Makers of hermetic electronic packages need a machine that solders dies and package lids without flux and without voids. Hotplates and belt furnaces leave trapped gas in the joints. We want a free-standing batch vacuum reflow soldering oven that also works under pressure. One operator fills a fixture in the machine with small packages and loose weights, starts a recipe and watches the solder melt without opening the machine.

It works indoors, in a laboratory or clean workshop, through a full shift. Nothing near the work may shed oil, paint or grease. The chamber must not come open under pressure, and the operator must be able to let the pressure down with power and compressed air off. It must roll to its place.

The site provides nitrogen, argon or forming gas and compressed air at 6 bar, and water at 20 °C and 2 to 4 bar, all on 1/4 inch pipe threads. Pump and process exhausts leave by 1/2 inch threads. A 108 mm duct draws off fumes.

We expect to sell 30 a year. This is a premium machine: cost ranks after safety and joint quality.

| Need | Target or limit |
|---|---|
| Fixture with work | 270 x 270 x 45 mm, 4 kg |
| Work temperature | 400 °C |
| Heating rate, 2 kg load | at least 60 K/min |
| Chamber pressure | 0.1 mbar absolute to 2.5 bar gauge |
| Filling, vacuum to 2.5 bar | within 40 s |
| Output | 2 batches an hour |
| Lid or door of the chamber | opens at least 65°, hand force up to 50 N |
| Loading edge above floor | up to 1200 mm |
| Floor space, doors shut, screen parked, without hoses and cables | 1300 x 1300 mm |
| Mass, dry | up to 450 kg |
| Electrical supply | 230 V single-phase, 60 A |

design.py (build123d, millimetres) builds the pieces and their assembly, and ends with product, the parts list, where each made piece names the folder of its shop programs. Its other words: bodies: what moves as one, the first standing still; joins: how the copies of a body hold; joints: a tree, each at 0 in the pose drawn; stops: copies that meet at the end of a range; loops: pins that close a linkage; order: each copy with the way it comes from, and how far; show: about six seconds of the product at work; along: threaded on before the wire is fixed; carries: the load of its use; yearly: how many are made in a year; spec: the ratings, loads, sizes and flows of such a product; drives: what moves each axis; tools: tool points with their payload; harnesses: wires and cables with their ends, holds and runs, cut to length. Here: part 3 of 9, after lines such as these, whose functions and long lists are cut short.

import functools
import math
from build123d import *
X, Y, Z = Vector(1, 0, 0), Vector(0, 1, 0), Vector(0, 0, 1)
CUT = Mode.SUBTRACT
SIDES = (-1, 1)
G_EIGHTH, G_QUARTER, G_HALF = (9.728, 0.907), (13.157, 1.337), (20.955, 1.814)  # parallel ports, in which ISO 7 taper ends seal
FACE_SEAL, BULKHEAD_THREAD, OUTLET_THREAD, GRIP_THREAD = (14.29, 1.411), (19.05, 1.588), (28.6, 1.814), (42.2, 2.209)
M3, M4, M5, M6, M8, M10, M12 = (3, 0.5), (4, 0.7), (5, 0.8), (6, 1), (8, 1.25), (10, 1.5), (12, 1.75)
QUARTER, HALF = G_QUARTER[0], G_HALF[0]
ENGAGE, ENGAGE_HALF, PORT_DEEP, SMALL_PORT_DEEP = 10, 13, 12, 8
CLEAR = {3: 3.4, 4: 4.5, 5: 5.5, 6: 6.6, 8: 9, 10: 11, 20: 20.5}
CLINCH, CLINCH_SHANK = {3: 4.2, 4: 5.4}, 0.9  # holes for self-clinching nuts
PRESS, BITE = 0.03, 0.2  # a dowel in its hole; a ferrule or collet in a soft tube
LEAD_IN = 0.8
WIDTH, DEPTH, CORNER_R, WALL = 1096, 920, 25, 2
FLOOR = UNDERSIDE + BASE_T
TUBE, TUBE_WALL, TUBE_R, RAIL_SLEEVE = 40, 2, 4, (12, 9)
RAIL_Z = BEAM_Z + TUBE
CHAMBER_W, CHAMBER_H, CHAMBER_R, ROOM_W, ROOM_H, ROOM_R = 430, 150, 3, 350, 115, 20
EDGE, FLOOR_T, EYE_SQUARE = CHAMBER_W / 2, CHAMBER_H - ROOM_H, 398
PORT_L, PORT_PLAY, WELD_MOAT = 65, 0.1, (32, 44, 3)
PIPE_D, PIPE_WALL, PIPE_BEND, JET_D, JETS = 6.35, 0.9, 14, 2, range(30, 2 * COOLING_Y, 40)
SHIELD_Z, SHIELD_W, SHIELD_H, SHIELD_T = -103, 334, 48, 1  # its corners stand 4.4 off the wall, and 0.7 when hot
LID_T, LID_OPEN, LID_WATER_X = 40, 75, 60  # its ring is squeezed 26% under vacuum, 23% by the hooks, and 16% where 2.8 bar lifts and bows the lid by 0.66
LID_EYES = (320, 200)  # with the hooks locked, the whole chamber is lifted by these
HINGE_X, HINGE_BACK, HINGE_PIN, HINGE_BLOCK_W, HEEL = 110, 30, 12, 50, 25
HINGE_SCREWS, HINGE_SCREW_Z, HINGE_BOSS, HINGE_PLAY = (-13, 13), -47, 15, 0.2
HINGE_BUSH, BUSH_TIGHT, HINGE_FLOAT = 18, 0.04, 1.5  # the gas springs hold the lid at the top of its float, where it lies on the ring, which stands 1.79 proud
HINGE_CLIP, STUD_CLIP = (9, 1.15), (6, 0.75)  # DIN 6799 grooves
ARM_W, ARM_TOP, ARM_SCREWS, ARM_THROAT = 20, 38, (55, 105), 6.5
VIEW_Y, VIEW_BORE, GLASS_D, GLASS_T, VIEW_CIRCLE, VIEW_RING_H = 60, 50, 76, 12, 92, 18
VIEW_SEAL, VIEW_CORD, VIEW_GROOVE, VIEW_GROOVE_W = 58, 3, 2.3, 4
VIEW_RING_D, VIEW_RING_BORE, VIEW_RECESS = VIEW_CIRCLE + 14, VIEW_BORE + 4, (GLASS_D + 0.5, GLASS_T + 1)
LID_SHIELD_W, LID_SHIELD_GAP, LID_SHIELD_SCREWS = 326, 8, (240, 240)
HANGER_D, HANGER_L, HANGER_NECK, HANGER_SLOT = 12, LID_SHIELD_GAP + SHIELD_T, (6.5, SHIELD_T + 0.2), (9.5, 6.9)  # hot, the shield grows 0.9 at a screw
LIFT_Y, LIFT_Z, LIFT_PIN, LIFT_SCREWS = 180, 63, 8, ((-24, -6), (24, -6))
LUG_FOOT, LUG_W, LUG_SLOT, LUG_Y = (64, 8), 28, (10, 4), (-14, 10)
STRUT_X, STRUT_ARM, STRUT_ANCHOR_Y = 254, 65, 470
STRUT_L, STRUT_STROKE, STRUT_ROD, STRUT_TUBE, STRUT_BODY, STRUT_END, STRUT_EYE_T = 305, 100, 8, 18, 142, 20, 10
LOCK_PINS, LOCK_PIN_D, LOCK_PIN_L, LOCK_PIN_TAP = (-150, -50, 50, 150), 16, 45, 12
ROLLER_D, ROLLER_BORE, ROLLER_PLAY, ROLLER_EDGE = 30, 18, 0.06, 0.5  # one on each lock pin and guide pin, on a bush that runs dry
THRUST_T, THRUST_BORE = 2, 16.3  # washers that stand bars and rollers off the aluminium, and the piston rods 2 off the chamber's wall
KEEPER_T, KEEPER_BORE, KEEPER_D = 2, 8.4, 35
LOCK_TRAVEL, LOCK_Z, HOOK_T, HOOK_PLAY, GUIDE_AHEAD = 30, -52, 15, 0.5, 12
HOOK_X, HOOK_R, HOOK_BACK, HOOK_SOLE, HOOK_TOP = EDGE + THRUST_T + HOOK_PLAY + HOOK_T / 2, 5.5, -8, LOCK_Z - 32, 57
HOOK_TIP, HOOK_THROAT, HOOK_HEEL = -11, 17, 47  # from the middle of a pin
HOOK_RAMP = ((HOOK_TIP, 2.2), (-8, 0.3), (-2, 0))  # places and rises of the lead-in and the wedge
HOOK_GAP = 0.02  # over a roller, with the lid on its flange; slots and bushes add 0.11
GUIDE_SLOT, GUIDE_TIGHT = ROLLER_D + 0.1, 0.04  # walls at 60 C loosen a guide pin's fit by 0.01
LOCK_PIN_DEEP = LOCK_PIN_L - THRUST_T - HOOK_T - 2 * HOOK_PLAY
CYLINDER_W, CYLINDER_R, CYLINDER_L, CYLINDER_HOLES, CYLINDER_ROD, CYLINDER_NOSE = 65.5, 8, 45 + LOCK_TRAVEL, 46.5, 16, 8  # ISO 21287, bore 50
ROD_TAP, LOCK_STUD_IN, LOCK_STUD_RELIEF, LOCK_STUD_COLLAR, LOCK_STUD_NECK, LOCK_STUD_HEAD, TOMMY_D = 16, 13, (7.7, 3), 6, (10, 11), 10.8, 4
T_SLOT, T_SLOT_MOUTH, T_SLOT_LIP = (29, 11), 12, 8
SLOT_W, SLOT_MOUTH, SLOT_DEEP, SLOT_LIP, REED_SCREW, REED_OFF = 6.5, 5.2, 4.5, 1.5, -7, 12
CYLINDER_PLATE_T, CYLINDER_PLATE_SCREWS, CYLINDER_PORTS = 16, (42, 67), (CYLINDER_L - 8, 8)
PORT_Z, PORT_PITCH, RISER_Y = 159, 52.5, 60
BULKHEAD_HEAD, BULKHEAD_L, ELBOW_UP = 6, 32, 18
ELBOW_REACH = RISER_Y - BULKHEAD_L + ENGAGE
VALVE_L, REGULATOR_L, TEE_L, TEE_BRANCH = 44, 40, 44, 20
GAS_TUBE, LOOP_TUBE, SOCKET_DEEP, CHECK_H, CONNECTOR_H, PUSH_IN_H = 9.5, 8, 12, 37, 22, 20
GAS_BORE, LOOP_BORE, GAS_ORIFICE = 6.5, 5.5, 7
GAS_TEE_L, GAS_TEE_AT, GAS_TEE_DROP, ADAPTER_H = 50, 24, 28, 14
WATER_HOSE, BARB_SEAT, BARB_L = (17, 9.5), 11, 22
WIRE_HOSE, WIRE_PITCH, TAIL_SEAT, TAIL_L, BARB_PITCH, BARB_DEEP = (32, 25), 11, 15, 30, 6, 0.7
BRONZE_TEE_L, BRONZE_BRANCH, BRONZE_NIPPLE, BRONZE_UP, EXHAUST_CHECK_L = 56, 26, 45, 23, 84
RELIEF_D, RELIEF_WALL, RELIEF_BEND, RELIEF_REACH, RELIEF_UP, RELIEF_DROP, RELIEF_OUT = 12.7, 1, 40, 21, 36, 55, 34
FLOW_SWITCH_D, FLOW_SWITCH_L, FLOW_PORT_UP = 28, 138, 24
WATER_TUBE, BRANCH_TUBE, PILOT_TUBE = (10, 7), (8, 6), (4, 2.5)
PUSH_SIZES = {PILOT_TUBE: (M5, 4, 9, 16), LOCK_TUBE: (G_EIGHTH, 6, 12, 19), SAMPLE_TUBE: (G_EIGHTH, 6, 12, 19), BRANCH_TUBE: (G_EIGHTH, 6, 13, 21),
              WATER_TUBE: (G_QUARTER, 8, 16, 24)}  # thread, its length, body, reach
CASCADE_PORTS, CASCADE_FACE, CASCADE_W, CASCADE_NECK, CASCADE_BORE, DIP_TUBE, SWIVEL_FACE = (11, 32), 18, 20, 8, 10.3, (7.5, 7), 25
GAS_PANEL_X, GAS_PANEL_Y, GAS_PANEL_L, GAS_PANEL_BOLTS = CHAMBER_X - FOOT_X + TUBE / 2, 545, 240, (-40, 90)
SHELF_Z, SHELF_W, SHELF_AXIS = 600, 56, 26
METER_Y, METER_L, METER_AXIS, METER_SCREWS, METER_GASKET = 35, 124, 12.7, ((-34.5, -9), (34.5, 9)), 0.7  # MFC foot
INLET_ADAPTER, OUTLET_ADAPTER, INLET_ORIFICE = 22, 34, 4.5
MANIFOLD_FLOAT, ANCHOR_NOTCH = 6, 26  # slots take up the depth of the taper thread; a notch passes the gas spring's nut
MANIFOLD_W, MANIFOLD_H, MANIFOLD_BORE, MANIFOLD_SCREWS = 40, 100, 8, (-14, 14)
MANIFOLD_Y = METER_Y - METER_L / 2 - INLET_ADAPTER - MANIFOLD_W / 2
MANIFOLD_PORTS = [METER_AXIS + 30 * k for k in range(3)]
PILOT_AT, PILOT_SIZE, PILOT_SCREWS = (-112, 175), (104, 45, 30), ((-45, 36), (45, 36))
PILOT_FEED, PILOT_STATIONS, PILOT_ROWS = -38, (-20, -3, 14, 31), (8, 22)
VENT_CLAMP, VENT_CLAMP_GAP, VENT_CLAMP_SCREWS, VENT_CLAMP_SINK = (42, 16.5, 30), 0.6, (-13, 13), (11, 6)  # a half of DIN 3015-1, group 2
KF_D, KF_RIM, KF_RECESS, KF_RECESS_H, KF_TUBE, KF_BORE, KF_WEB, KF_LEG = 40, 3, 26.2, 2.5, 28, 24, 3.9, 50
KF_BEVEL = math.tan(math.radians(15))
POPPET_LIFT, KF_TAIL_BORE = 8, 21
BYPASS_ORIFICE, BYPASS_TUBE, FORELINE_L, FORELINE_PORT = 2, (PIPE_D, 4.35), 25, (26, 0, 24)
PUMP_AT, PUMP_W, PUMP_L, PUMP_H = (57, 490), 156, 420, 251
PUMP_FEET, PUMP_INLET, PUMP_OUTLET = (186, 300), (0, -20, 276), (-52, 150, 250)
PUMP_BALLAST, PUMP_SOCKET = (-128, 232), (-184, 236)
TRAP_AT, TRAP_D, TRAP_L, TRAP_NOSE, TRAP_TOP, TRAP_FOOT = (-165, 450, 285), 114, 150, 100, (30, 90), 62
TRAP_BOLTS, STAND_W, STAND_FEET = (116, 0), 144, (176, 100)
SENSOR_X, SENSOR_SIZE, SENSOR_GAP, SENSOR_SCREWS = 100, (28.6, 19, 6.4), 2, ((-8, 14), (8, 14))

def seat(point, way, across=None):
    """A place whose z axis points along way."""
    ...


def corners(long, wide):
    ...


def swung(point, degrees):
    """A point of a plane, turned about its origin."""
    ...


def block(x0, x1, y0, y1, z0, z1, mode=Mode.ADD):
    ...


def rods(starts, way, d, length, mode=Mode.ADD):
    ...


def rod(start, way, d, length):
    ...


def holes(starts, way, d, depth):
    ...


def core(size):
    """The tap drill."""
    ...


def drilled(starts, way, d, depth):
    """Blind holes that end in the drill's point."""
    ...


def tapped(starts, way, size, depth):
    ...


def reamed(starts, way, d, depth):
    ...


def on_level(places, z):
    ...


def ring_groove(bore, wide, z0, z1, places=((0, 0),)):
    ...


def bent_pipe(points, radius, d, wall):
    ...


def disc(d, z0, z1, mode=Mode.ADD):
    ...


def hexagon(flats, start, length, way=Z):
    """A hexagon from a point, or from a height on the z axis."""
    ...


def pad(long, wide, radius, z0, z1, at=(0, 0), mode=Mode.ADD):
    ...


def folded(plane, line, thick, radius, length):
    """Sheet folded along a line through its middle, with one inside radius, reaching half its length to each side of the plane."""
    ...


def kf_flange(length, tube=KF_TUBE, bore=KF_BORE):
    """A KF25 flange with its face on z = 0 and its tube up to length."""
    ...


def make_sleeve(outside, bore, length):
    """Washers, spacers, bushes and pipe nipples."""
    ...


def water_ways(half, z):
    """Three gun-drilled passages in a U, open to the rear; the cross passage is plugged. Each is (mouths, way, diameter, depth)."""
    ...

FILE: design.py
def make_vent_clamp():
    """The half toward +y of a pipe along z."""
    wide, high, long = VENT_CLAMP
    mouths = [(x, high, 0) for x in VENT_CLAMP_SCREWS]
    with BuildPart() as clamp:
        block(-wide / 2, wide / 2, VENT_CLAMP_GAP / 2, high, -long / 2, long / 2)
        disc(QUARTER, -long / 2, long / 2, CUT)
        holes(mouths, -Y, CLEAR[6], high)
        holes(mouths, -Y, *VENT_CLAMP_SINK)
    return clamp.part


def make_vent_silencer():
    with BuildPart() as silencer:
        hexagon(17, 0, 15)
        with Locations((0, 0, 15)):
            Cone(7.5, 6, 18, align=(Align.CENTER, Align.CENTER, Align.MIN))
        disc(QUARTER, 0, ENGAGE + 1, CUT)
    return silencer.part


def make_vacuum_gauge():
    with BuildPart() as gauge:
        add(kf_flange(28))
        pad(33, 33, 4, 28, 88)
    return gauge.part


def make_relief_valve():
    """Inlet below, outlet toward +x."""
    with BuildPart() as valve:
        hexagon(22, 0, 16)
        disc(21, 16, RELIEF_DROP + 14)
        hexagon(22, RELIEF_DROP + 14, 32)
        rod((0, 0, RELIEF_DROP), X, 17, RELIEF_OUT - 14)
        hexagon(21, (RELIEF_OUT - 14, 0, RELIEF_DROP), 14, X)
        disc(QUARTER, 0, ENGAGE + 1, CUT)
        disc(8, 0, RELIEF_DROP - 12, CUT)
        holes([(RELIEF_OUT, 0, RELIEF_DROP)], -X, RELIEF_D, SOCKET_DEEP)
        holes([(RELIEF_OUT, 0, RELIEF_DROP)], -X, 10, RELIEF_OUT)
    return valve.part


# ---------------------------------------------------------------- gas panel

MANIFOLD_GALLERY = ([(0, 0, MANIFOLD_H)], -Z, MANIFOLD_BORE, MANIFOLD_H - METER_AXIS + 5)
MANIFOLD_THREADS = [
    ([(0, -MANIFOLD_W / 2, z) for z in MANIFOLD_PORTS], Y, G_QUARTER, PORT_DEEP + 1),
    ([(0, MANIFOLD_W / 2, METER_AXIS)], -Y, G_QUARTER, PORT_DEEP + 1),
    ([(0, 0, MANIFOLD_H)], -Z, G_QUARTER, PORT_DEEP),
    ([(x, 0, 0) for x in MANIFOLD_SCREWS], Z, M5, 12),
]


def make_gas_panel():
    """Hangs from the left chamber rail, behind the side panel; from the inner corner of web and shelf."""
    top = RAIL_Z + TUBE / 2 - TUBE_R - SHELF_Z
    with BuildPart() as sheet:
        folded(Plane.XZ, [(-SHELF_W, -16), (-SHELF_W, -WALL / 2), (WALL / 2, -WALL / 2), (WALL / 2, top)], WALL, WALL, GAS_PANEL_L)
        holes([(0, y, RAIL_Z - SHELF_Z) for y in GAS_PANEL_BOLTS], X, CLEAR[6], WALL)
        holes([(0, PILOT_AT[0] + y, PILOT_AT[1] + z) for z, y in PILOT_SCREWS], X, CLINCH[4], WALL)
        holes([(-SHELF_AXIS - x, METER_Y + y, 0) for y, x in METER_SCREWS], -Z, CLEAR[4], WALL)
        with BuildSketch():
            with Locations(*[(x - SHELF_AXIS, MANIFOLD_Y) for x in MANIFOLD_SCREWS]):
                SlotCenterToCenter(MANIFOLD_FLOAT, CLEAR[5], rotation=90)
        extrude(amount=-WALL, mode=CUT)
        with BuildSketch(Plane.YZ):
            with Locations((STRUT_ANCHOR_Y - GAS_PANEL_Y, top)):
                SlotCenterToCenter(TUBE - 2 * TUBE_R, ANCHOR_NOTCH, rotation=90)
        extrude(amount=WALL, mode=CUT)
    return sheet.part


def make_gas_manifold():
    """Three inlets toward -y on a plugged gallery, and the outlet to the flow controller."""
    with BuildPart() as manifold:
        Box(MANIFOLD_W, MANIFOLD_W, MANIFOLD_H, align=(Align.CENTER, Align.CENTER, Align.MIN))
        drilled(*MANIFOLD_GALLERY)
        for row in MANIFOLD_THREADS:
            tapped(*row)
    return manifold.part


def make_meter_block():
    """The mass flow controller's body, with 1/4 male face seals; gas runs along +x."""
    with BuildPart() as body:
        block(-40, 40, -19, 19, 0, 2 * METER_AXIS + 4)
        rod((-METER_L / 2, 0, METER_AXIS), X, 8.6, METER_L)  # sealing beads
        for s in SIDES:
            rod((s * (METER_L / 2 - 0.7), 0, METER_AXIS), X * -s, 12, 22)
            rod((s * (METER_L / 2 - 1.5), 0, METER_AXIS), X * -s, FACE_SEAL[0], 11.5)
        holes([(-METER_L / 2, 0, METER_AXIS)], X, 4.6, METER_L)
        holes(on_level(METER_SCREWS, 0), Z, 4, 7)
    return body.part


def make_meter_case():
    with BuildPart() as case:
        block(-39, 39, -18.5, 18.5, 2 * METER_AXIS + 4, 134)
        fillet(case.edges().filter_by(Axis.Y).group_by(Axis.Z)[-1], 4)
        pad(31, 12.5, 2, 134, 140)  # D-sub 9
    return case.part


def make_meter_adapter(to_pipe):
    """A female face seal, from the bead that it is drawn onto, with a male R1/4 end or a compression end."""
    with BuildPart() as adapter:
        hexagon(19, -12, 20.6)
        if to_pipe:
            disc(11, 0, OUTLET_ADAPTER)
            hexagon(14, OUTLET_ADAPTER - SOCKET_DEEP, SOCKET_DEEP)
            disc(PIPE_D, OUTLET_ADAPTER - SOCKET_DEEP, OUTLET_ADAPTER, CUT)
        else:
            disc(QUARTER, 0, INLET_ADAPTER + ENGAGE)
        hexagon(16, 12, 6)
        disc(FACE_SEAL[0], -12, METER_GASKET, CUT)
        disc(4.6, 0, OUTLET_ADAPTER, CUT)
    return adapter.part


def make_gas_pipe():
    """From the flow controller round the panel's edge and up to the chamber."""
    return bent_pipe(GAS_RUN, PIPE_BEND, PIPE_D, PIPE_WALL)


# Exhaust valve, vacuum valve, then unlock and lock of each cylinder. One pilot valve unlocks both and one locks both: without current the hooks stay where they are
PILOT_PORTS = [(x, 0, z) for z, stations in zip(PILOT_ROWS, (PILOT_STATIONS, PILOT_STATIONS[2:])) for x in stations]


def make_pilot_base():
    """Manifold of the pilot valves: it lies on z = 0, with feed and working ports toward -y and the exhaust toward +x."""
    long, wide, thick = PILOT_SIZE
    with BuildPart() as base:
        block(-long / 2, long / 2, 0, wide, 0, thick)
        holes(PILOT_PORTS, Y, M5[0], 6)
        holes([(PILOT_FEED, 0, thick / 2)], Y, G_EIGHTH[0], SMALL_PORT_DEEP)
        holes([(long / 2, wide / 2, thick / 2)], -X, G_EIGHTH[0], SMALL_PORT_DEEP)
        holes(on_level(PILOT_SCREWS, 0), Z, CLEAR[4], thick)
    return base.part


def make_pilot_valve():
    with BuildPart() as valve:
        pad(15, PILOT_SIZE[1], 1, 0, 20, (0, PILOT_SIZE[1] / 2))
        block(-7, 7, PILOT_SIZE[1], 76, 0, 26)  # coil
        block(-4, 4, 70, 76, 15, 21, CUT)  # its two-pin socket
    return valve.part


def make_silencer(size, thread_l, flats):
    with BuildPart() as silencer:
        disc(size[0], -thread_l, 0)
        hexagon(flats, 0, 4)
        with Locations((0, 0, 4)):
            Cone(flats / 2 - 1, flats / 2 - 2.5, flats + 1, align=(Align.CENTER, Align.CENTER, Align.MIN))
    return silencer.part


# ---------------------------------------------------------------- lid, hinges and locks

VIEW_SCREWS = [(x, VIEW_Y + y) for x, y in (swung((VIEW_CIRCLE / 2, 0), 60 * k) for k in range(6))]
LID_TOP_THREADS = [
    (on_level(VIEW_SCREWS, LID_T), -Z, M5, 14),
    ([(x, LIFT_Y + y, LID_T) for x, y in LIFT_SCREWS], -Z, M6, 14),
    ([(s * HINGE_X, y - HINGE_BACK - EDGE, LID_T) for s in SIDES for y in ARM_SCREWS], -Z, M8, 20),
    (on_level(corners(*LID_EYES), LID_T), -Z, M10, 18),  # lifting eyes
]
LID_SHIELD_THREADS = (on_level(corners(*LID_SHIELD_SCREWS), 0), Z, M4, 9)
STUD_Y = STRUT_ARM - HINGE_BACK - EDGE
LID_EDGE_THREADS = [
    *(([(s * EDGE, STUD_Y, LID_T / 2)], X * -s, M8, 19) for s in SIDES),
    ([(SENSOR_X + x, EDGE, SENSOR_GAP / 2 + z) for x, z in SENSOR_SCREWS], -Y, M3, 9),
    *((mouths, way, G_QUARTER, PORT_DEEP) for mouths, way, _, _ in water_ways(LID_WATER_X, LID_T / 2)),
]
LOCK_PIN_SEATS = [([(s * EDGE, y, LID_T / 2) for y in LOCK_PINS], X * -s, LOCK_PIN_D - PRESS, LOCK_PIN_DEEP) for s in SIDES]


def make_lid():
    with BuildPart() as lid:
        pad(CHAMBER_W, CHAMBER_W, CHAMBER_R, 0, LID_T)
        holes([(0, VIEW_Y, 0)], Z, VIEW_BORE, LID_T)
        ring_groove(VIEW_SEAL, VIEW_GROOVE_W, LID_T - VIEW_GROOVE, LID_T, [(0, VIEW_Y)])
        for row in water_ways(LID_WATER_X, LID_T / 2):
            drilled(*row)
        for row in (*LID_TOP_THREADS, LID_SHIELD_THREADS, *LID_EDGE_THREADS):
            tapped(*row)
        for row in LOCK_PIN_SEATS:
            reamed(*row)
    return lid.part


def make_swivel_housing():
    """About the hinge's axis; its stem screws into the lid, toward +x."""
    with BuildPart() as housing:
        Cylinder(13, 24)
        hexagon(17, (0, 0, 0), HINGE_BACK - 6, X)
        rod((0, 0, 0), X, QUARTER, HINGE_BACK + ENGAGE)
        Cylinder(7.02, 24, mode=CUT)
        Cylinder(10, 9, mode=CUT)
        holes([(0, 0, 0)], X, 8, HINGE_BACK + ENGAGE)
    return housing.part


def make_swivel_spindle():
    with BuildPart() as spindle:
        disc(14, -14, SWIVEL_FACE)
        disc(18, -14, -12.1)
        hexagon(17, 12.1, SWIVEL_FACE - 12.1)
        disc(8, -4, SWIVEL_FACE, CUT)
        disc(QUARTER, SWIVEL_FACE - ENGAGE, SWIVEL_FACE, CUT)
        holes([(-8, 0, 0)], X, WATER_TUBE[1], 16)
    return spindle.part


def make_lid_shield():
    with BuildPart() as shield:
        pad(LID_SHIELD_W, LID_SHIELD_W, 12, -SHIELD_T, 0)
        holes([(0, VIEW_Y, 0)], -Z, VIEW_BORE, SHIELD_T)
        with BuildSketch():
            with PolarLocations(math.hypot(*LID_SHIELD_SCREWS) / 2, 4, 45):
                SlotOverall(*HANGER_SLOT)
        extrude(amount=-SHIELD_T, mode=CUT)
    return shield.part


def make_shield_spacer():
    """The screw clamps its neck, on which the lid's shield slides as it grows."""
    neck, long = HANGER_NECK
    with BuildPart() as spacer:
        disc(neck, 0, long)
        disc(HANGER_D, long, HANGER_L)
        disc(CLEAR[4], 0, HANGER_L, CUT)
    return spacer.part


def make_viewport_glass():
    with BuildPart() as glass:
        disc(GLASS_D, 0, GLASS_T)
    return glass.part


def make_viewport_ring():
    with BuildPart() as ring:
        disc(VIEW_RING_D, 0, VIEW_RING_H)
        holes([(0, 0, 0)], Z, *VIEW_RECESS)
        disc(VIEW_RING_BORE, 0, VIEW_RING_H, CUT)
        holes([(x, y - VIEW_Y, 0) for x, y in VIEW_SCREWS], Z, CLEAR[5], VIEW_RING_H)
    return ring.part


def make_viewport_cushion():
    return make_sleeve(GLASS_D, VIEW_RING_BORE, 1)


def make_hinge_block():
    """About the hinge's axis. The slot's floor stops the arm's heel."""
    with BuildPart() as clevis:
        with BuildSketch(Plane.YZ):
            Circle(HINGE_BOSS)
            Polygon((-HINGE_BOSS, 0), (-HINGE_BOSS, -62), (HINGE_BACK, -62), (HINGE_BACK, -HEEL), swung((HINGE_BOSS, 0), 28), align=None)
            Circle(HINGE_PIN / 2, mode=CUT)
        extrude(amount=HINGE_BLOCK_W / 2, both=True)
        block(-ARM_W / 2 - HINGE_PLAY, ARM_W / 2 + HINGE_PLAY, -HINGE_BOSS, HINGE_BACK, -HEEL, HINGE_BOSS, CUT)
        holes([(x, -HINGE_BOSS, HINGE_SCREW_Z) for x in HINGE_SCREWS], Y, CLEAR[8], HINGE_BOSS + HINGE_BACK)
    return clevis.part


def make_lid_arm():
    sole, front, throat = LID_T / 2, ARM_SCREWS[1] + 18, HINGE_BACK - ARM_THROAT - 0.5
    heel = [swung((y, -HEEL), -LID_OPEN) for y in (-14, -2)]
    with BuildPart() as arm:
        with BuildSketch(Plane.YZ) as side:
            Polygon(*heel, (-10, -HINGE_BOSS), (throat, -HINGE_BOSS), (throat, sole), (front, sole), (front, ARM_TOP), (0, ARM_TOP), align=None)
            for point, radius in (((throat, sole), ARM_THROAT), ((0, ARM_TOP), 20), ((front, ARM_TOP), 6)):
                fillet(side.vertices().sort_by_distance((*point, 0))[0], radius)
            with Locations((0, -HINGE_FLOAT / 2)):
                Circle(HINGE_BUSH / 2, mode=CUT)
        extrude(amount=ARM_W / 2, both=True)
        holes([(0, y, sole) for y in ARM_SCREWS], Z, CLEAR[8], ARM_TOP - sole)
    return arm.part


def make_hinge_bush():
    """Its oblong bore lets the lid rise."""
    with BuildPart() as bush:
        disc(HINGE_BUSH + BUSH_TIGHT, 0, ARM_W)
        chamfer(bush.edges().group_by(Axis.Z)[-1], LEAD_IN)
        with BuildSketch():
            SlotOverall(HINGE_PIN + HINGE_FLOAT, HINGE_PIN)
        extrude(amount=ARM_W, mode=CUT)
    return bush.part


PIN_D, PIN_GROOVE, PIN_END = HINGE_PIN - 0.05, HINGE_BLOCK_W / 2 + 0.1, HINGE_BLOCK_W / 2 + 4


def make_hinge_pin():
    root, wide = HINGE_CLIP
    with BuildPart() as pin:
        disc(PIN_D, -PIN_END, PIN_END)
        chamfer(pin.edges().filter_by(GeomType.CIRCLE), LEAD_IN)
        for z in (-PIN_GROOVE - wide, PIN_GROOVE):
            ring_groove(root, HINGE_PIN, z, z + wide)
    return pin.part


STUD_SHOULDER = STRUT_X - EDGE - STRUT_EYE_T / 2 - 0.1
STUD_GROOVE = STUD_SHOULDER + STRUT_EYE_T + 0.2
STUD_END, STUD_FLATS, STUD_JOURNAL, LID_SHANK, ANCHOR_SHANK, ANCHOR_THREAD, STUD_RELIEF = STUD_GROOVE + 3, 17, 8, 16, TUBE + 10, 14, (6.2, 2.5)


def strut_stud(shank, relieved):
    """Stands a gas spring's eye off from the face at z = 0."""
    with BuildPart() as stud:
        disc(STUD_JOURNAL, -shank, STUD_END)
        chamfer(stud.edges().filter_by(GeomType.CIRCLE), LEAD_IN)
        hexagon(STUD_FLATS, 0, STUD_SHOULDER)
        ring_groove(STUD_CLIP[0], STUD_JOURNAL, STUD_GROOVE, STUD_GROOVE + STUD_CLIP[1])
        if relieved:
            ring_groove(STUD_RELIEF[0], STUD_JOURNAL, -STUD_RELIEF[1], 0)
    return stud.part


def make_lid_stud():
    return strut_stud(LID_SHANK, relieved=True)


def make_anchor_stud():
    return strut_stud(ANCHOR_SHANK, relieved=False)


def strut_eye(way):
    disc(16, -STRUT_EYE_T / 2, STRUT_EYE_T / 2)
    block(0, way * STRUT_END, -6.4, 6.4, -STRUT_EYE_T / 2, STRUT_EYE_T / 2)
    disc(8.1, -STRUT_EYE_T / 2, STRUT_EYE_T / 2, CUT)


def make_gas_spring_tube():
    with BuildPart() as tube:
        rod((-STRUT_END, 0, 0), -X, STRUT_TUBE, STRUT_BODY)
        fillet(tube.edges().filter_by(GeomType.CIRCLE), 0.8)
        holes([(-STRUT_END - STRUT_BODY, 0, 0)], X, STRUT_ROD + 0.2, STRUT_BODY - 6)
        strut_eye(-1)
    return tube.part


def make_gas_spring_rod():
    with BuildPart() as piston_rod:
        rod((STRUT_END, 0, 0), X, STRUT_ROD, STRUT_L - 2 * STRUT_END - 8 - STRUT_STROKE)
        strut_eye(1)
    return piston_rod.part


LUG_PIN_Z = LIFT_Z - LID_T
LUG_H = LUG_PIN_Z + 10


def make_lift_lug():
    """Stands on the lid under its pin."""
    (long, thick), (slot, floor) = LUG_FOOT, LUG_SLOT
    with BuildPart() as lug:
        block(-long / 2, long / 2, *LUG_Y, 0, thick)
        block(-LUG_W / 2, LUG_W / 2, *LUG_Y, thick, LUG_H)
        block(-slot / 2, slot / 2, *LUG_Y, floor, LUG_H, CUT)
        holes([(-LUG_W / 2, 0, LUG_PIN_Z)], X, LIFT_PIN - PRESS, LUG_W)
        holes(on_level(LIFT_SCREWS, 0), Z, CLEAR[6], thick)
    return lug.part


T_SLOT_Y = -EDGE - CYLINDER_PLATE_T + CYLINDER_NOSE + LOCK_STUD_COLLAR + LOCK_STUD_NECK[1]  # the faces that the stud's head pulls on
HOOK_END = T_SLOT_Y - T_SLOT_LIP

def make_hook_bar():
    """Locked. It slides toward +y to free the rollers; each hook wedges its roller down and then lies flat, so pressure can't drive it back."""
    under, top, back = (LID_T + ROLLER_D) / 2 + HOOK_GAP, HOOK_TOP, HOOK_BACK
    hook = [(HOOK_HEEL, back), (HOOK_HEEL, top), (HOOK_TIP, top), *((y, under + rise) for y, rise in HOOK_RAMP), (HOOK_THROAT, under), (HOOK_THROAT, back)]
    comb = [(y + u, z) for y in LOCK_PINS[::-1] for u, z in hook]
    with BuildPart() as bar:
        with BuildSketch(Plane.YZ) as side:
            Polygon((HOOK_END, back), (HOOK_END, HOOK_SOLE), (comb[0][0], HOOK_SOLE), *comb[1:], align=None)
            for k, point in enumerate(comb):
                if k and k % len(hook) not in (3, 4, 5):
                    fillet(side.vertices().sort_by_distance((*point, 0))[0], HOOK_R)
            with Locations(*[(y + GUIDE_AHEAD - LOCK_TRAVEL / 2, LOCK_Z) for y in LOCK_PINS]):
                SlotOverall(LOCK_TRAVEL + ROLLER_D, GUIDE_SLOT, mode=CUT)
            with Locations((T_SLOT_Y + T_SLOT[1] / 2, LOCK_Z)):
                SlotOverall(*T_SLOT, rotation=90, mode=CUT)
            with Locations((T_SLOT_Y, LOCK_Z)):
                Rectangle(2 * T_SLOT_LIP, T_SLOT_MOUTH, mode=CUT)
        extrude(amount=HOOK_T / 2, both=True)
    return bar.part


def make_thrust_washer():
    return make_sleeve(KEEPER_D, THRUST_BORE, THRUST_T)


def make_lock_roller():
    with BuildPart() as roller:
        disc(ROLLER_D, 0, HOOK_T)
        disc(ROLLER_BORE, 0, HOOK_T, CUT)
        chamfer(roller.edges().filter_by(GeomType.CIRCLE), ROLLER_EDGE)
    return roller.part


LOCK_STUD_END = LOCK_STUD_COLLAR + LOCK_STUD_NECK[1] + LOCK_STUD_HEAD
TOMMY_HOLE = ([(CYLINDER_ROD / 2, 0, LOCK_STUD_END - LOCK_STUD_HEAD / 2)], -X, TOMMY_D, CYLINDER_ROD + 1)


def make_lock_stud():
    """From the end of the piston rod, on which a tommy bar draws its collar tight."""
    (neck, long), (root, wide) = LOCK_STUD_NECK, LOCK_STUD_RELIEF
    with BuildPart() as stud:
        disc(M10[0], -LOCK_STUD_IN, 0)
        disc(CYLINDER_ROD, 0, LOCK_STUD_END)
        ends = stud.edges().filter_by(GeomType.CIRCLE).sort_by(Axis.Z)
        chamfer([ends[0], ends[-1]], LEAD_IN)
        ring_groove(root, CYLINDER_ROD, -wide, 0)
        ring_groove(neck, CYLINDER_ROD, LOCK_STUD_COLLAR, LOCK_STUD_COLLAR + long)
        holes(*TOMMY_HOLE)
    return stud.part


ROD_HOLE = CYLINDER_ROD + 2


def make_cylinder_plate():
    """About the cylinder's axis; it reaches toward -x over the chamber's rear face."""
    reach, half = CYLINDER_PLATE_SCREWS[1] + 12, CYLINDER_W / 2
    with BuildPart() as plate:
        pad(reach + half, CYLINDER_W, 3, 0, CYLINDER_PLATE_T, ((half - reach) / 2, 0))
        disc(ROD_HOLE, 0, CYLINDER_PLATE_T, CUT)
        holes([(x, y, 0) for x, y in corners(CYLINDER_HOLES, CYLINDER_HOLES)], Z, M6[0], CYLINDER_PLATE_T)
        holes([(-x, 0, 0) for x in CYLINDER_PLATE_SCREWS], Z, CLEAR[8], CYLINDER_PLATE_T)
    return plate.part


def make_lock_cylinder():
    """Its front face lies on z = 0, the air ports toward -y."""
    with BuildPart() as body:
        pad(CYLINDER_W, CYLINDER_W, CYLINDER_R, 0, 12)
        pad(CYLINDER_W - 0.6, CYLINDER_W - 0.6, CYLINDER_R, 12, CYLINDER_L - 12)
        pad(CYLINDER_W, CYLINDER_W, CYLINDER_R, CYLINDER_L - 12, CYLINDER_L)
        for s in SIDES:  # T-slots for the sensors
            block(s * (CYLINDER_W / 2 - SLOT_DEEP), s * CYLINDER_W / 2, -SLOT_MOUTH / 2, SLOT_MOUTH / 2, 0, CYLINDER_L, CUT)
            block(s * (CYLINDER_W / 2 - SLOT_DEEP), s * (CYLINDER_W / 2 - SLOT_LIP), -SLOT_W / 2, SLOT_W / 2, 0, CYLINDER_L, CUT)
        holes([(x, y, 0) for x, y in corners(CYLINDER_HOLES, CYLINDER_HOLES)], Z, CLEAR[6], CYLINDER_L)
        holes([(0, -CYLINDER_W / 2, z) for z in CYLINDER_PORTS], Y, G_EIGHTH[0], SMALL_PORT_DEEP)
        disc(CYLINDER_ROD + 0.2, 0, CYLINDER_L - 12, CUT)
    return body.part


def make_lock_rod():
    with BuildPart() as piston_rod:
        disc(CYLINDER_ROD, -CYLINDER_NOSE, CYLINDER_L - 12.5)
        disc(M10[0], -CYLINDER_NOSE, ROD_TAP - CYLINDER_NOSE, CUT)
    return piston_rod.part


def make_reed_switch():
    """A set screw lifts it against the lips of the cylinder's T-slot; its lead leaves along z."""
    with BuildPart() as switch:
        for wide, top in ((SLOT_W, -SLOT_LIP), (SLOT_MOUTH, 0)):
            block(-11, 11, PORT_PLAY - wide / 2, wide / 2 - PORT_PLAY, 2 * PORT_PLAY - SLOT_DEEP, top)
        disc(4, 0, 3)
        holes([(REED_SCREW, 0, 0)], -Z, M3[0], SLOT_DEEP)
    return switch.part


def make_lid_sensor():
    """The switch or its magnet; the working edge lies along x."""
    long, wide, thick = SENSOR_SIZE
    with BuildPart() as sensor:
        pad(long, wide, 1, 0, thick / 2, (0, wide / 2))
        pad(long, 9, 1, 0, thick, (0, 4.5))
        holes(on_level(SENSOR_SCREWS, 0), Z, CLEAR[3], thick)
    return sensor.part


# ---------------------------------------------------------------- vacuum parts

def make_centering_ring():
    with BuildPart() as ring:
        Cylinder(13, 8)
        Cylinder(KF_TUBE / 2, KF_WEB)
        Cylinder(KF_BORE / 2, 8, mode=CUT)
    return ring.part


CLAMP_D, CLAMP_BORE, CLAMP_H = 55, 32, 16


@functools.cache
def make_kf_clamp():
    """One of the two like halves: hinge knuckle at -x, forked lug for the swing bolt at +x."""
    inner, outer, knuckle = CLAMP_BORE / 2, KF_D / 2 + 1, -CLAMP_D / 2 - 4
    wide, narrow = (4.97 + KF_BEVEL * (KF_D / 2 - r) for r in (inner, outer))
    with BuildPart() as half:
        Cylinder(CLAMP_D / 2, CLAMP_H)
        block(knuckle, CLAMP_D / 2 + 14, 0, 9, -CLAMP_H / 2, CLAMP_H / 2)
        block(-CLAMP_D, CLAMP_D, -CLAMP_D, 1, -CLAMP_H, CLAMP_H, CUT)
        holes([(knuckle, 0, 0)], -Z, 12.2, CLAMP_H / 2)
        rod((knuckle, 0, 0), Z, 12, CLAMP_H / 2)
        with BuildSketch(Plane.XZ):
            Polygon((0, -wide), (inner, -wide), (outer, -narrow), (outer, narrow), (inner, wide), (0, wide), align=None)
        revolve(axis=Axis.Z, mode=CUT)
        Cylinder(inner, CLAMP_H, mode=CUT)
        block(CLAMP_D / 2 + 5.4, CLAMP_D, 0, 9, -2.6, 2.6, CUT)
    return half.part


@functools.cache
def make_kf_clamp_bolt():
    x = CLAMP_D / 2 + 8
    with BuildPart() as bolt:
        rod((x, -25, 0), Y, 5, 38)
        rod((x, 9, 0), Y, 10, 4)
        rod((x, -17, 0), Y, 11, 8)  # wing nut
        block(x - 1.5, x + 1.5, -23, -13, -13, 13)
    return bolt.part


ANGLE_BODY, ANGLE_SEAT, ANGLE_TOP, ANGLE_H, ANGLE_CYLINDER = 43, 36, 72, 167, 56
BONNET_T, BONNET_SCREWS = 3, corners(36, 36)


def make_angle_valve_body():
    with BuildPart() as body:
        add(kf_flange(ANGLE_SEAT - 2))
        with Locations(seat((KF_LEG, 0, KF_LEG), -X)):
            add(kf_flange(KF_LEG))
        disc(ANGLE_BODY, ANGLE_SEAT - 3, ANGLE_TOP)
        pad(ANGLE_BODY + 1, ANGLE_BODY + 1, 2, ANGLE_TOP - BONNET_T, ANGLE_TOP)
        holes(on_level(BONNET_SCREWS, ANGLE_TOP), -Z, CLEAR[3], BONNET_T)
        disc(ANGLE_BODY - 5, ANGLE_SEAT, ANGLE_TOP - 3, CUT)
        disc(KF_BORE, ANGLE_SEAT - 4, ANGLE_SEAT, CUT)
        disc(8.1, ANGLE_TOP - 3, ANGLE_TOP, CUT)
        holes([(0, 0, KF_LEG)], X, KF_BORE, ANGLE_BODY / 2 + 1)
    return body.part


def make_angle_valve_actuator():
    with BuildPart() as actuator:
        pad(ANGLE_BODY + 1, ANGLE_BODY + 1, 2, ANGLE_TOP, ANGLE_TOP + 8)
        holes(on_level(BONNET_SCREWS, ANGLE_TOP), Z, M3[0], 7)
        disc(ANGLE_CYLINDER, ANGLE_TOP + 8, ANGLE_H - 6)
        disc(10, ANGLE_TOP, ANGLE_H)
        disc(5, ANGLE_H - 6, ANGLE_H, CUT)  # air port
        disc(8.1, ANGLE_TOP, 120 + POPPET_LIFT, CUT)
    return actuator.part


def make_angle_valve_poppet():
    with BuildPart() as poppet:
        disc(30, ANGLE_SEAT, ANGLE_SEAT + 5)
        disc(8, ANGLE_SEAT, 120)
    return poppet.part


def barbs(d, tip):
    with BuildSketch(Plane.XZ) as teeth:
        with Locations(*[(d / 2, tip - k * BARB_PITCH) for k in range(3)]):
            Polygon((0, 2 - BARB_PITCH), (1, 0), (-BARB_DEEP, 0), align=None)
    revolve(teeth.sketch.faces(), axis=Axis.Z, mode=CUT)


def make_kf_hose_tail():
    with BuildPart() as tail:
        add(kf_flange(TAIL_SEAT + TAIL_L, WIRE_HOSE[1], KF_TAIL_BORE))
        barbs(WIRE_HOSE[1], TAIL_SEAT + TAIL_L)
    return tail.part


def make_foreline_tail():
    """The vacuum valve's hose tail; the bypass joins by its side port."""
    with BuildPart() as tail:
        add(kf_flange(FORELINE_L + TAIL_SEAT + TAIL_L, WIRE_HOSE[1], KF_TAIL_BORE))
        barbs(WIRE_HOSE[1], FORELINE_L + TAIL_SEAT + TAIL_L)
        rod(FORELINE_PORT, -X, 19, FORELINE_PORT[0])
        disc(KF_TAIL_BORE, 0, FORELINE_L + TAIL_SEAT, CUT)
        holes([FORELINE_PORT], -X, 8, FORELINE_PORT[0])
        holes([FORELINE_PORT], -X, QUARTER, ENGAGE + 1)
    return tail.part


def make_kf_elbow():
    """From z = 0 round to a face toward +x."""
    with BuildPart() as elbow:
        with BuildLine(Plane.XZ):
            FilletPolyline((0, 10), (0, KF_LEG), (KF_LEG - 10, KF_LEG), radius=24)
        with BuildSketch(Plane.XY.offset(10)):
            Circle(KF_TUBE / 2)
            Circle(KF_BORE / 2, mode=CUT)
        sweep()
        with Locations(Pos(), seat((KF_LEG, 0, KF_LEG), -X)):
            add(kf_flange(10))
    return elbow.part


def make_pump():
    """Pump block, feet and ports, about the middle of its underside."""
    side = 3 - PUMP_W / 2
    with BuildPart() as pump:
        block(side, -side, 3 - PUMP_L / 2, 110, 20, PUMP_H - 3)
        fillet(pump.edges().filter_by(Axis.Z), 8)
        block(side, -side, 0, PUMP_L / 2, 20, 190)
        for y in (-PUMP_FEET[1] / 2, PUMP_FEET[1] / 2):
            pad(PUMP_FEET[0] + 22, 36, 4, 0, 4, (0, y))
            rods([(s * 50, y, 4) for s in SIDES], Z, 30, 16)  # rubber mounts
        holes([(x, y, 0) for x, y in corners(*PUMP_FEET)], Z, CLEAR[8], 4)
        with Locations(seat(PUMP_INLET, -Z), seat(PUMP_OUTLET, -Z)):
            add(kf_flange(62))
        rod((side, *PUMP_BALLAST), -X, 30, 30)  # gas ballast knob
        rod((side, *PUMP_SOCKET), -X, 16, 12)  # power inlet
    return pump.part


def make_pump_cover():
    half, rear = PUMP_W / 2, -PUMP_L / 2
    roof = [(rear, PUMP_H), (-150, PUMP_H + 18), (-50, PUMP_H + 18)]
    with BuildPart() as cover:
        with BuildSketch(Plane.YZ):
            Polygon((rear, 24), (-130, 24), (-130, 165), (25, 165), (25, 200), *roof[::-1], align=None)
        extrude(amount=half, both=True)
        fillet(cover.edges().filter_by(Axis.Z).group_by(Axis.Y)[0], 8)
        with BuildSketch(Plane.YZ):
            Polygon((rear + 3, 0), (50, 0), (50, PUMP_H + 15), *((y + 3, z - 3) for y, z in roof[1::-1]), align=None)
        extrude(amount=half - 3, both=True, mode=CUT)
        with BuildSketch(Plane.XY.offset(PUMP_H - 58)):  # seam between the two shells
            Rectangle(PUMP_W + 2, PUMP_L + 2)
            RectangleRounded(PUMP_W - 0.8, PUMP_L - 0.8, 7.6, mode=CUT)
        extrude(amount=1, mode=CUT)
        screws = [(s * 44, rear, PUMP_H - 32) for s in SIDES]
        holes(screws, Y, 12, 2)
        rods(screws, Y, 7, 2)
        holes(screws, Y, 3, 1.5)
        for at, d in ((PUMP_BALLAST, 32), (PUMP_SOCKET, 18)):
            holes([(-half, *at)], X, d, 3)
        with BuildSketch(Plane((0, rear, 118), X, -Y)):  # fan grille
            with Locations(*[place for place in HexLocations(5.5, 11, 11).local_locations if place.position.length < 52]):
                RegularPolygon(4.6, 6)
        extrude(amount=-3, mode=CUT)
    return cover.part


def make_pump_plug():
    """Angled plug on the pump's power inlet; its cable leaves toward -y."""
    with BuildPart() as plug:
        disc(24, 0, 12)
        disc(20, 12, 33)
        fillet(plug.edges().group_by(Axis.Z)[-1], 4)
        rod((0, 0, 21), -Y, 17, 44)
        hexagon(20, (0, -22, 21), 16, -Y)
        disc(16, 0, 9, CUT)
    return plug.part


def make_trap():
    """A can on a foot, with one KF25 port on its axis, toward -y, and one on top. Its tails stand open: it is hosed into the vacuum line only for work with flux."""
    half = TRAP_L / 2
    with BuildPart() as trap:
        rod((0, -half, 0), Y, TRAP_D, TRAP_L)
        fillet(trap.edges().filter_by(GeomType.CIRCLE), 12)
        holes([(0, -half, 0)], Y, TRAP_D - 34, 4)
        rod((0, 22 - half, 0), Y, TRAP_D + 2, 12)  # band
        block(-9, 9, 22 - half, 34 - half, TRAP_D / 2 - 1, TRAP_D / 2 + 7)
        block(-30, 30, 15 - half, half - 15, -TRAP_FOOT, -45)
        pad(TRAP_BOLTS[0] + 16, TRAP_L - 20, 4, -TRAP_FOOT, 3 - TRAP_FOOT)
        holes([(s * TRAP_BOLTS[0] / 2, 0, -TRAP_FOOT) for s in SIDES], Z, CLEAR[6], 3)
        with Locations(seat((0, -TRAP_NOSE, 0), Y), seat((0, *TRAP_TOP), -Z)):
            add(kf_flange(38))
        holes([(0, 8 - half, 0)], Y, TRAP_D - 8, TRAP_L - 16)
        holes([(0, 5 - TRAP_NOSE, 0)], Y, KF_BORE, 40)
        holes([(0, TRAP_TOP[0], TRAP_TOP[1] - 5)], -Z, KF_BORE, 40)
    return trap.part


def make_trap_adapter():
    with BuildPart() as adapter:
        add(kf_flange(12, 26, 16))
        hexagon(27, 12, 14)
        disc(16, 5, 26, CUT)
        disc(HALF, 25 - ENGAGE_HALF, 26, CUT)
    return adapter.part


def make_trap_stand():
    top, half, toe = TRAP_AT[2] - TRAP_FOOT - FLOOR - WALL / 2, (STAND_W - WALL) / 2, STAND_FEET[0] / 2 + 10
    with BuildPart() as stand:
        folded(Plane.XZ, [(-toe, WALL / 2), (-half, WALL / 2), (-half, top), (half, top), (half, WALL / 2), (toe, WALL / 2)], WALL, WALL, TRAP_L + 30)
        holes([(x, y, 0) for x, y in corners(*STAND_FEET)], Z, CLEAR[6], WALL)
        holes([(s * TRAP_BOLTS[0] / 2, 0, top - WALL / 2) for s in SIDES], Z, CLEAR[6], WALL)
    return stand.part


# ---------------------------------------------------------------- gas, air and water fittings
# A fitting that screws into a port has that port's mouth at z = 0 and stands toward +z.

def tapped_ends(low, high, bore, d=QUARTER, deep=ENGAGE + 1):
    disc(bore, low, high, CUT)
    disc(d, low, low + deep, CUT)
    disc(d, high - deep, high, CUT)


def make_bulkhead():
    with BuildPart() as coupling:
        hexagon(25.4, 0, BULKHEAD_HEAD)
        disc(BULKHEAD_THREAD[0], -BULKHEAD_L, 0)
        tapped_ends(-BULKHEAD_L, BULKHEAD_HEAD, 10)
    return coupling.part


def make_exhaust_bulkhead():
    with BuildPart() as coupling:
        hexagon(36, 0, BULKHEAD_HEAD)
        disc(OUTLET_THREAD[0], -BULKHEAD_L, 0)
        tapped_ends(-BULKHEAD_L, BULKHEAD_HEAD, 17, HALF, ENGAGE_HALF + 1)
    return coupling.part


def make_street_elbow():
    """About its corner: male leg along +x, female mouth toward +z."""
    with BuildPart() as elbow:
        block(-9.5, 9.5, -9.5, 9.5, -9.5, ELBOW_UP)
        rod((0, 0, 0), X, QUARTER, ELBOW_REACH)
        holes([(0, 0, 0)], X, 8, ELBOW_REACH)
        disc(9, -4.5, ELBOW_UP, CUT)
        disc(QUARTER, ELBOW_UP - ENGAGE - 1, ELBOW_UP, CUT)
    return elbow.part


def make_nipple(length):
    return make_sleeve(QUARTER, 9, length)


def make_pipe_plug():
    with BuildPart() as plug:
        disc(QUARTER, -ENGAGE, 0)
        with BuildSketch():
            RegularPolygon(3.2, 6, major_radius=False)
        extrude(amount=-5, mode=CUT)
    return plug.part


def make_solenoid_body(orifice):
    """About its middle, the flow along z."""
    with BuildPart() as body:
        hexagon(21, -VALVE_L / 2, VALVE_L)
        rod((0, -14, 0), Y, 26, 28)
        block(-17, 17, 8, 16, -15, 15)
        rods([(s * 15, -12, s * 7) for s in SIDES], Y, 9, 21)  # mounting bosses
        holes([(s * 15, -12, s * 7) for s in SIDES], Y, 4, 8)
        tapped_ends(-VALVE_L / 2, VALVE_L / 2, orifice)
    return body.part


def make_solenoid_coil():
    with BuildPart() as coil:
        block(-22, 22, 16, 60, -26, 26)
        fillet(coil.edges().filter_by(Axis.Y), 16)
        rod((0, 60, 0), Y, 18, 4)
        rod((0, 40, 24), Z, 22, 14)  # lead outlet
    return coil.part


def tube_fitting(high, tube, bore):
    """Male thread, hexagon and compression nut."""
    disc(QUARTER, -ENGAGE, high - 12)
    hexagon(17, 0, high - 15)
    hexagon(17.5, high - 12, 12)
    disc(bore, -ENGAGE, high, CUT)
    disc(tube, high - SOCKET_DEEP, high, CUT)


def make_check_valve(tube, bore):
    with BuildPart() as valve:
        tube_fitting(CHECK_H, tube - BITE, bore)
    return valve.part


def make_tube_connector():
    with BuildPart() as connector:
        tube_fitting(CONNECTOR_H, GAS_TUBE - BITE, GAS_BORE)
    return connector.part


def make_pipe_gland(bore):
    with BuildPart() as gland:
        tube_fitting(CONNECTOR_H, PIPE_D, bore)
    return gland.part


def tube_seat(tube, bent, sunk=SOCKET_DEEP):
    """Where the tube ends in a small push-in fitting, looking out."""
    _, _, body, reach = PUSH_SIZES[tube]
    return (seat((0, 0, body), X) if bent else Pos()) * Pos(0, 0, reach - sunk)


def make_small_push_in(tube, bent):
    """Straight, or an elbow toward +x."""
    (d, _), thread_l, body, reach = PUSH_SIZES[tube]
    mouth = Plane(tube_seat(tube, bent, 0))
    with BuildPart() as fitting:
        disc(d, -thread_l, 0)
        hexagon(body + 1, 0, 4)
        if bent:
            pad(body - 2, body - 2, 3, 4, 1.5 * body - 1)
        rod(mouth.origin - mouth.z_dir * 3, -mouth.z_dir, body, reach - 3)
        rod(mouth.origin, -mouth.z_dir, tube[0] + 2, 3)
        rod(mouth.origin, -mouth.z_dir, body, 1.5)  # release collar
        holes([mouth.origin], -mouth.z_dir, tube[0] - BITE, SOCKET_DEEP)
        holes([mouth.origin], -mouth.z_dir, tube[1], reach)
        disc(tube[1] + 0.2, -thread_l, body + tube[0] / 2 if bent else 1, CUT)
    return fitting.part


def make_regulator():
    """About its middle, the knob toward -y."""
    with BuildPart() as regulator:
        disc(22, -REGULATOR_L / 2, REGULATOR_L / 2)
        rod((0, 16, 0), -Y, 30, 30)
        with BuildSketch(Plane.XZ.offset(14)):
            Circle(11)
            with PolarLocations(12, 12):
                Circle(2, mode=CUT)
        extrude(amount=10)
        tapped_ends(-REGULATOR_L / 2, REGULATOR_L / 2, 7)
    return regulator.part


def make_gauge_tee():
    """About its middle, the branch toward +y."""
    with BuildPart() as tee:
        pad(20, 20, 5, -TEE_L / 2, TEE_L / 2)
        rod((0, 0, 0), Y, 19, TEE_BRANCH)
        tapped_ends(-TEE_L / 2, TEE_L / 2, 9)
        holes([(0, TEE_BRANCH, 0)], -Y, 8, TEE_BRANCH)
        holes([(0, TEE_BRANCH, 0)], -Y, QUARTER, ENGAGE + 1)
    return tee.part


def make_gauge():
    with BuildPart() as gauge:
        disc(QUARTER, -ENGAGE, 6)
        pad(14, 14, 1, 6, 20)
        disc(42, 20, 45)
        disc(38, 42, 45, CUT)
        disc(40.5, 42, 43.5, CUT)  # the bezel laps the dial
        disc(3, -ENGAGE, 6, CUT)
    return gauge.part


def make_gauge_dial():
    with BuildPart() as dial:
        disc(40.5, 42, 43.5)
        with BuildSketch(Plane.XY.offset(43.5)):
            with PolarLocations(15.5, 11, -45, 270, endpoint=True):
                Rectangle(4, 0.7)
        extrude(amount=-0.3, mode=CUT)
        with BuildSketch(Plane.XY.offset(43.5)):  # pointer
            Polygon(*(swung(p, 225) for p in ((-4, -1.2), (13, 0), (-4, 1.2))), align=None)
        extrude(amount=0.8)
    return dial.part


def make_flow_switch():
    """Outlet below, inlet toward +y."""
    with BuildPart() as switch:
        disc(FLOW_SWITCH_D, 0, FLOW_SWITCH_L - 10)
        hexagon(22, FLOW_SWITCH_L - 10, 10)
        rod((0, 0, FLOW_PORT_UP), Y, 20, TEE_BRANCH)
        disc(QUARTER, 0, ENGAGE + 1, CUT)
        disc(10, 0, 60, CUT)
        holes([(0, TEE_BRANCH, FLOW_PORT_UP)], -Y, 8, TEE_BRANCH)
        holes([(0, TEE_BRANCH, FLOW_PORT_UP)], -Y, QUARTER, ENGAGE + 1)
    return switch.part


def make_water_barb():
    with BuildPart() as barb:
        disc(QUARTER, -ENGAGE, 0)
        hexagon(17, 0, BARB_SEAT - 4)
        disc(WATER_HOSE[1], 0, BARB_SEAT + BARB_L)
        disc(7.5, -ENGAGE, BARB_SEAT + BARB_L, CUT)
    return barb.part


def make_hose_tail(d):
    with BuildPart() as tail:
        disc(HALF, -ENGAGE_HALF, 3)
        hexagon(d + 2, 3, 8)
        disc(d, 11, TAIL_SEAT + TAIL_L)
        barbs(d, TAIL_SEAT + TAIL_L)
        disc(15, -ENGAGE_HALF, 11, CUT)
        disc(d - 4, 8, TAIL_SEAT + TAIL_L, CUT)
    return tail.part


def make_hose_clip(d):
    with BuildPart() as clip:
        disc(d + 1.6, 5, 15)
        rod((d / 2 + 3.8, -9, 10), Y, 7.4, 18)
        disc(d, 5, 15, CUT)
    return clip.part


def make_push_in():
    with BuildPart() as fitting:
        disc(QUARTER, -ENGAGE, 0)
        hexagon(15, 0, 8)
        disc(13.5, 8, 17)
        disc(6, -ENGAGE, 17, CUT)
        disc(LOOP_TUBE - BITE, 4, 17, CUT)
        disc(10, 12, 17, CUT)
        disc(12, 12, 14, CUT)
    return fitting.part


def make_push_in_collar():
    with BuildPart() as collar:
        disc(15, 17, PUSH_IN_H)
        disc(10, 14, 17)
        disc(12, 12, 14)
        disc(LOOP_TUBE + 0.1, 12, PUSH_IN_H, CUT)
    return collar.part


def make_gas_tee():
    """Run tee; the branch points to -y."""
    mouth = (0, -GAS_TEE_DROP, GAS_TEE_AT)
    with BuildPart() as tee:
        disc(QUARTER, -ENGAGE, GAS_TEE_L - 12)
        pad(15, 15, 2, 10, 33)
        hexagon(16, GAS_TEE_L - 12, 12)
        rod(mouth, Y, 12, GAS_TEE_DROP)
        hexagon(16, mouth, 12, Y)
        disc(6, -ENGAGE, GAS_TEE_L, CUT)
        disc(LOOP_TUBE - BITE, GAS_TEE_L - SOCKET_DEEP, GAS_TEE_L, CUT)
        holes([mouth], Y, LOOP_BORE, GAS_TEE_DROP)
        holes([mouth], Y, LOOP_TUBE - BITE, SOCKET_DEEP)
    return tee.part


def make_gas_adapter():
    with BuildPart() as adapter:
        disc(QUARTER, -ENGAGE, 0)
        hexagon(19, 0, ADAPTER_H)
        disc(8, -ENGAGE, ADAPTER_H, CUT)
        disc(QUARTER, ADAPTER_H - ENGAGE - 1, ADAPTER_H, CUT)
    return adapter.part


def make_gas_plug():
    with BuildPart() as plug:
        disc(LOOP_TUBE - BITE, -SOCKET_DEEP, 0)
        hexagon(10, 0, 4)
    return plug.part


BALL_D, BALL_STEM, BALL_NECK, LEVER_H, LEVER_REACH = 14, 6.5, 22, 34, 100


def make_ball_valve():
    """The pipe runs along x."""
    with BuildPart() as body:
        rod((-12, 0, 0), X, 23, 24)
        disc(BALL_STEM + 7, 0, BALL_NECK)
        for s in SIDES:
            hexagon(21, (s * VALVE_L / 2, 0, 0), ENGAGE + 1, X * -s)
            holes([(s * VALVE_L / 2, 0, 0)], X * -s, QUARTER, ENGAGE + 1)
        holes([(-VALVE_L / 2, 0, 0)], X, 9, VALVE_L)
        Sphere(BALL_D / 2 + 0.1, mode=CUT)
        disc(BALL_STEM + 0.1, 0, BALL_NECK, CUT)
    return body.part


def make_valve_lever():
    """Ball, stem and lever; open when the lever lies along x."""
    with BuildPart() as lever:
        Sphere(BALL_D / 2)
        disc(BALL_STEM, 0, BALL_NECK + 8)
        holes([(-BALL_D, 0, 0)], X, 9, 2 * BALL_D)
        folded(Plane.XZ, [(-7, BALL_NECK + 1.3), (10, BALL_NECK + 1.3), (22, LEVER_H), (LEVER_REACH - 2, LEVER_H)], 2, 2, 13)
        hexagon(10, BALL_NECK + 2.3, 4)
    return lever.part


def make_lever_sleeve():
    with BuildPart() as sleeve:
        block(34, LEVER_REACH, -8, 8, LEVER_H - 2.5, LEVER_H + 2.5)
        fillet(sleeve.edges().filter_by(Axis.X), 2)
        block(34, LEVER_REACH - 2, -6.48, 6.48, LEVER_H - 0.98, LEVER_H + 0.98, CUT)
    return sleeve.part


BRONZE_REACH = RISER_Y - BULKHEAD_L + ENGAGE_HALF


def make_bronze_elbow():
    with BuildPart() as elbow:
        disc(29, -13, BRONZE_UP)
        fillet(elbow.edges().group_by(Axis.Z)[0], 2)
        disc(33, BRONZE_UP - 6, BRONZE_UP)
        rod((0, 0, 0), X, HALF, BRONZE_REACH)
        holes([(0, 0, 0)], X, 15, BRONZE_REACH)
        disc(17, -8.5, BRONZE_UP, CUT)
        disc(HALF, BRONZE_UP - ENGAGE_HALF - 1, BRONZE_UP, CUT)
    return elbow.part


def make_bronze_tee():
    """About its middle, the branch toward +x."""
    half = BRONZE_TEE_L / 2
    with BuildPart() as tee:
        disc(32, -half, half)
        rods([(0, 0, -half), (0, 0, half - 6)], Z, 36, 6)
        rod((0, 0, 0), X, 29, BRONZE_BRANCH)
        rod((BRONZE_BRANCH - 6, 0, 0), X, 33, 6)
        tapped_ends(-half, half, 17, HALF, ENGAGE_HALF + 1)
        holes([(0, 0, 0)], X, 15, BRONZE_BRANCH)
        holes([(BRONZE_BRANCH, 0, 0)], -X, HALF, ENGAGE_HALF + 1)
    return tee.part


BUSHING_H = 11


def make_reducing_bush():
    with BuildPart() as bush:
        disc(HALF, -ENGAGE_HALF, 3)
        hexagon(22, 3, BUSHING_H - 3)
        disc(core(G_EIGHTH), -ENGAGE_HALF, BUSHING_H, CUT)
        disc(G_EIGHTH[0], BUSHING_H - SMALL_PORT_DEEP, BUSHING_H, CUT)
    return bush.part


def make_exhaust_check_valve():
    """The gas runs down through it; a spring lifts the poppet on to its seat."""
    with BuildPart() as valve:
        hexagon(32, 0, 30)
        disc(31, 30, 31)
        hexagon(32, 31, EXHAUST_CHECK_L - 31)
        tapped_ends(0, EXHAUST_CHECK_L, 15, HALF, ENGAGE_HALF + 1)
    return valve.part
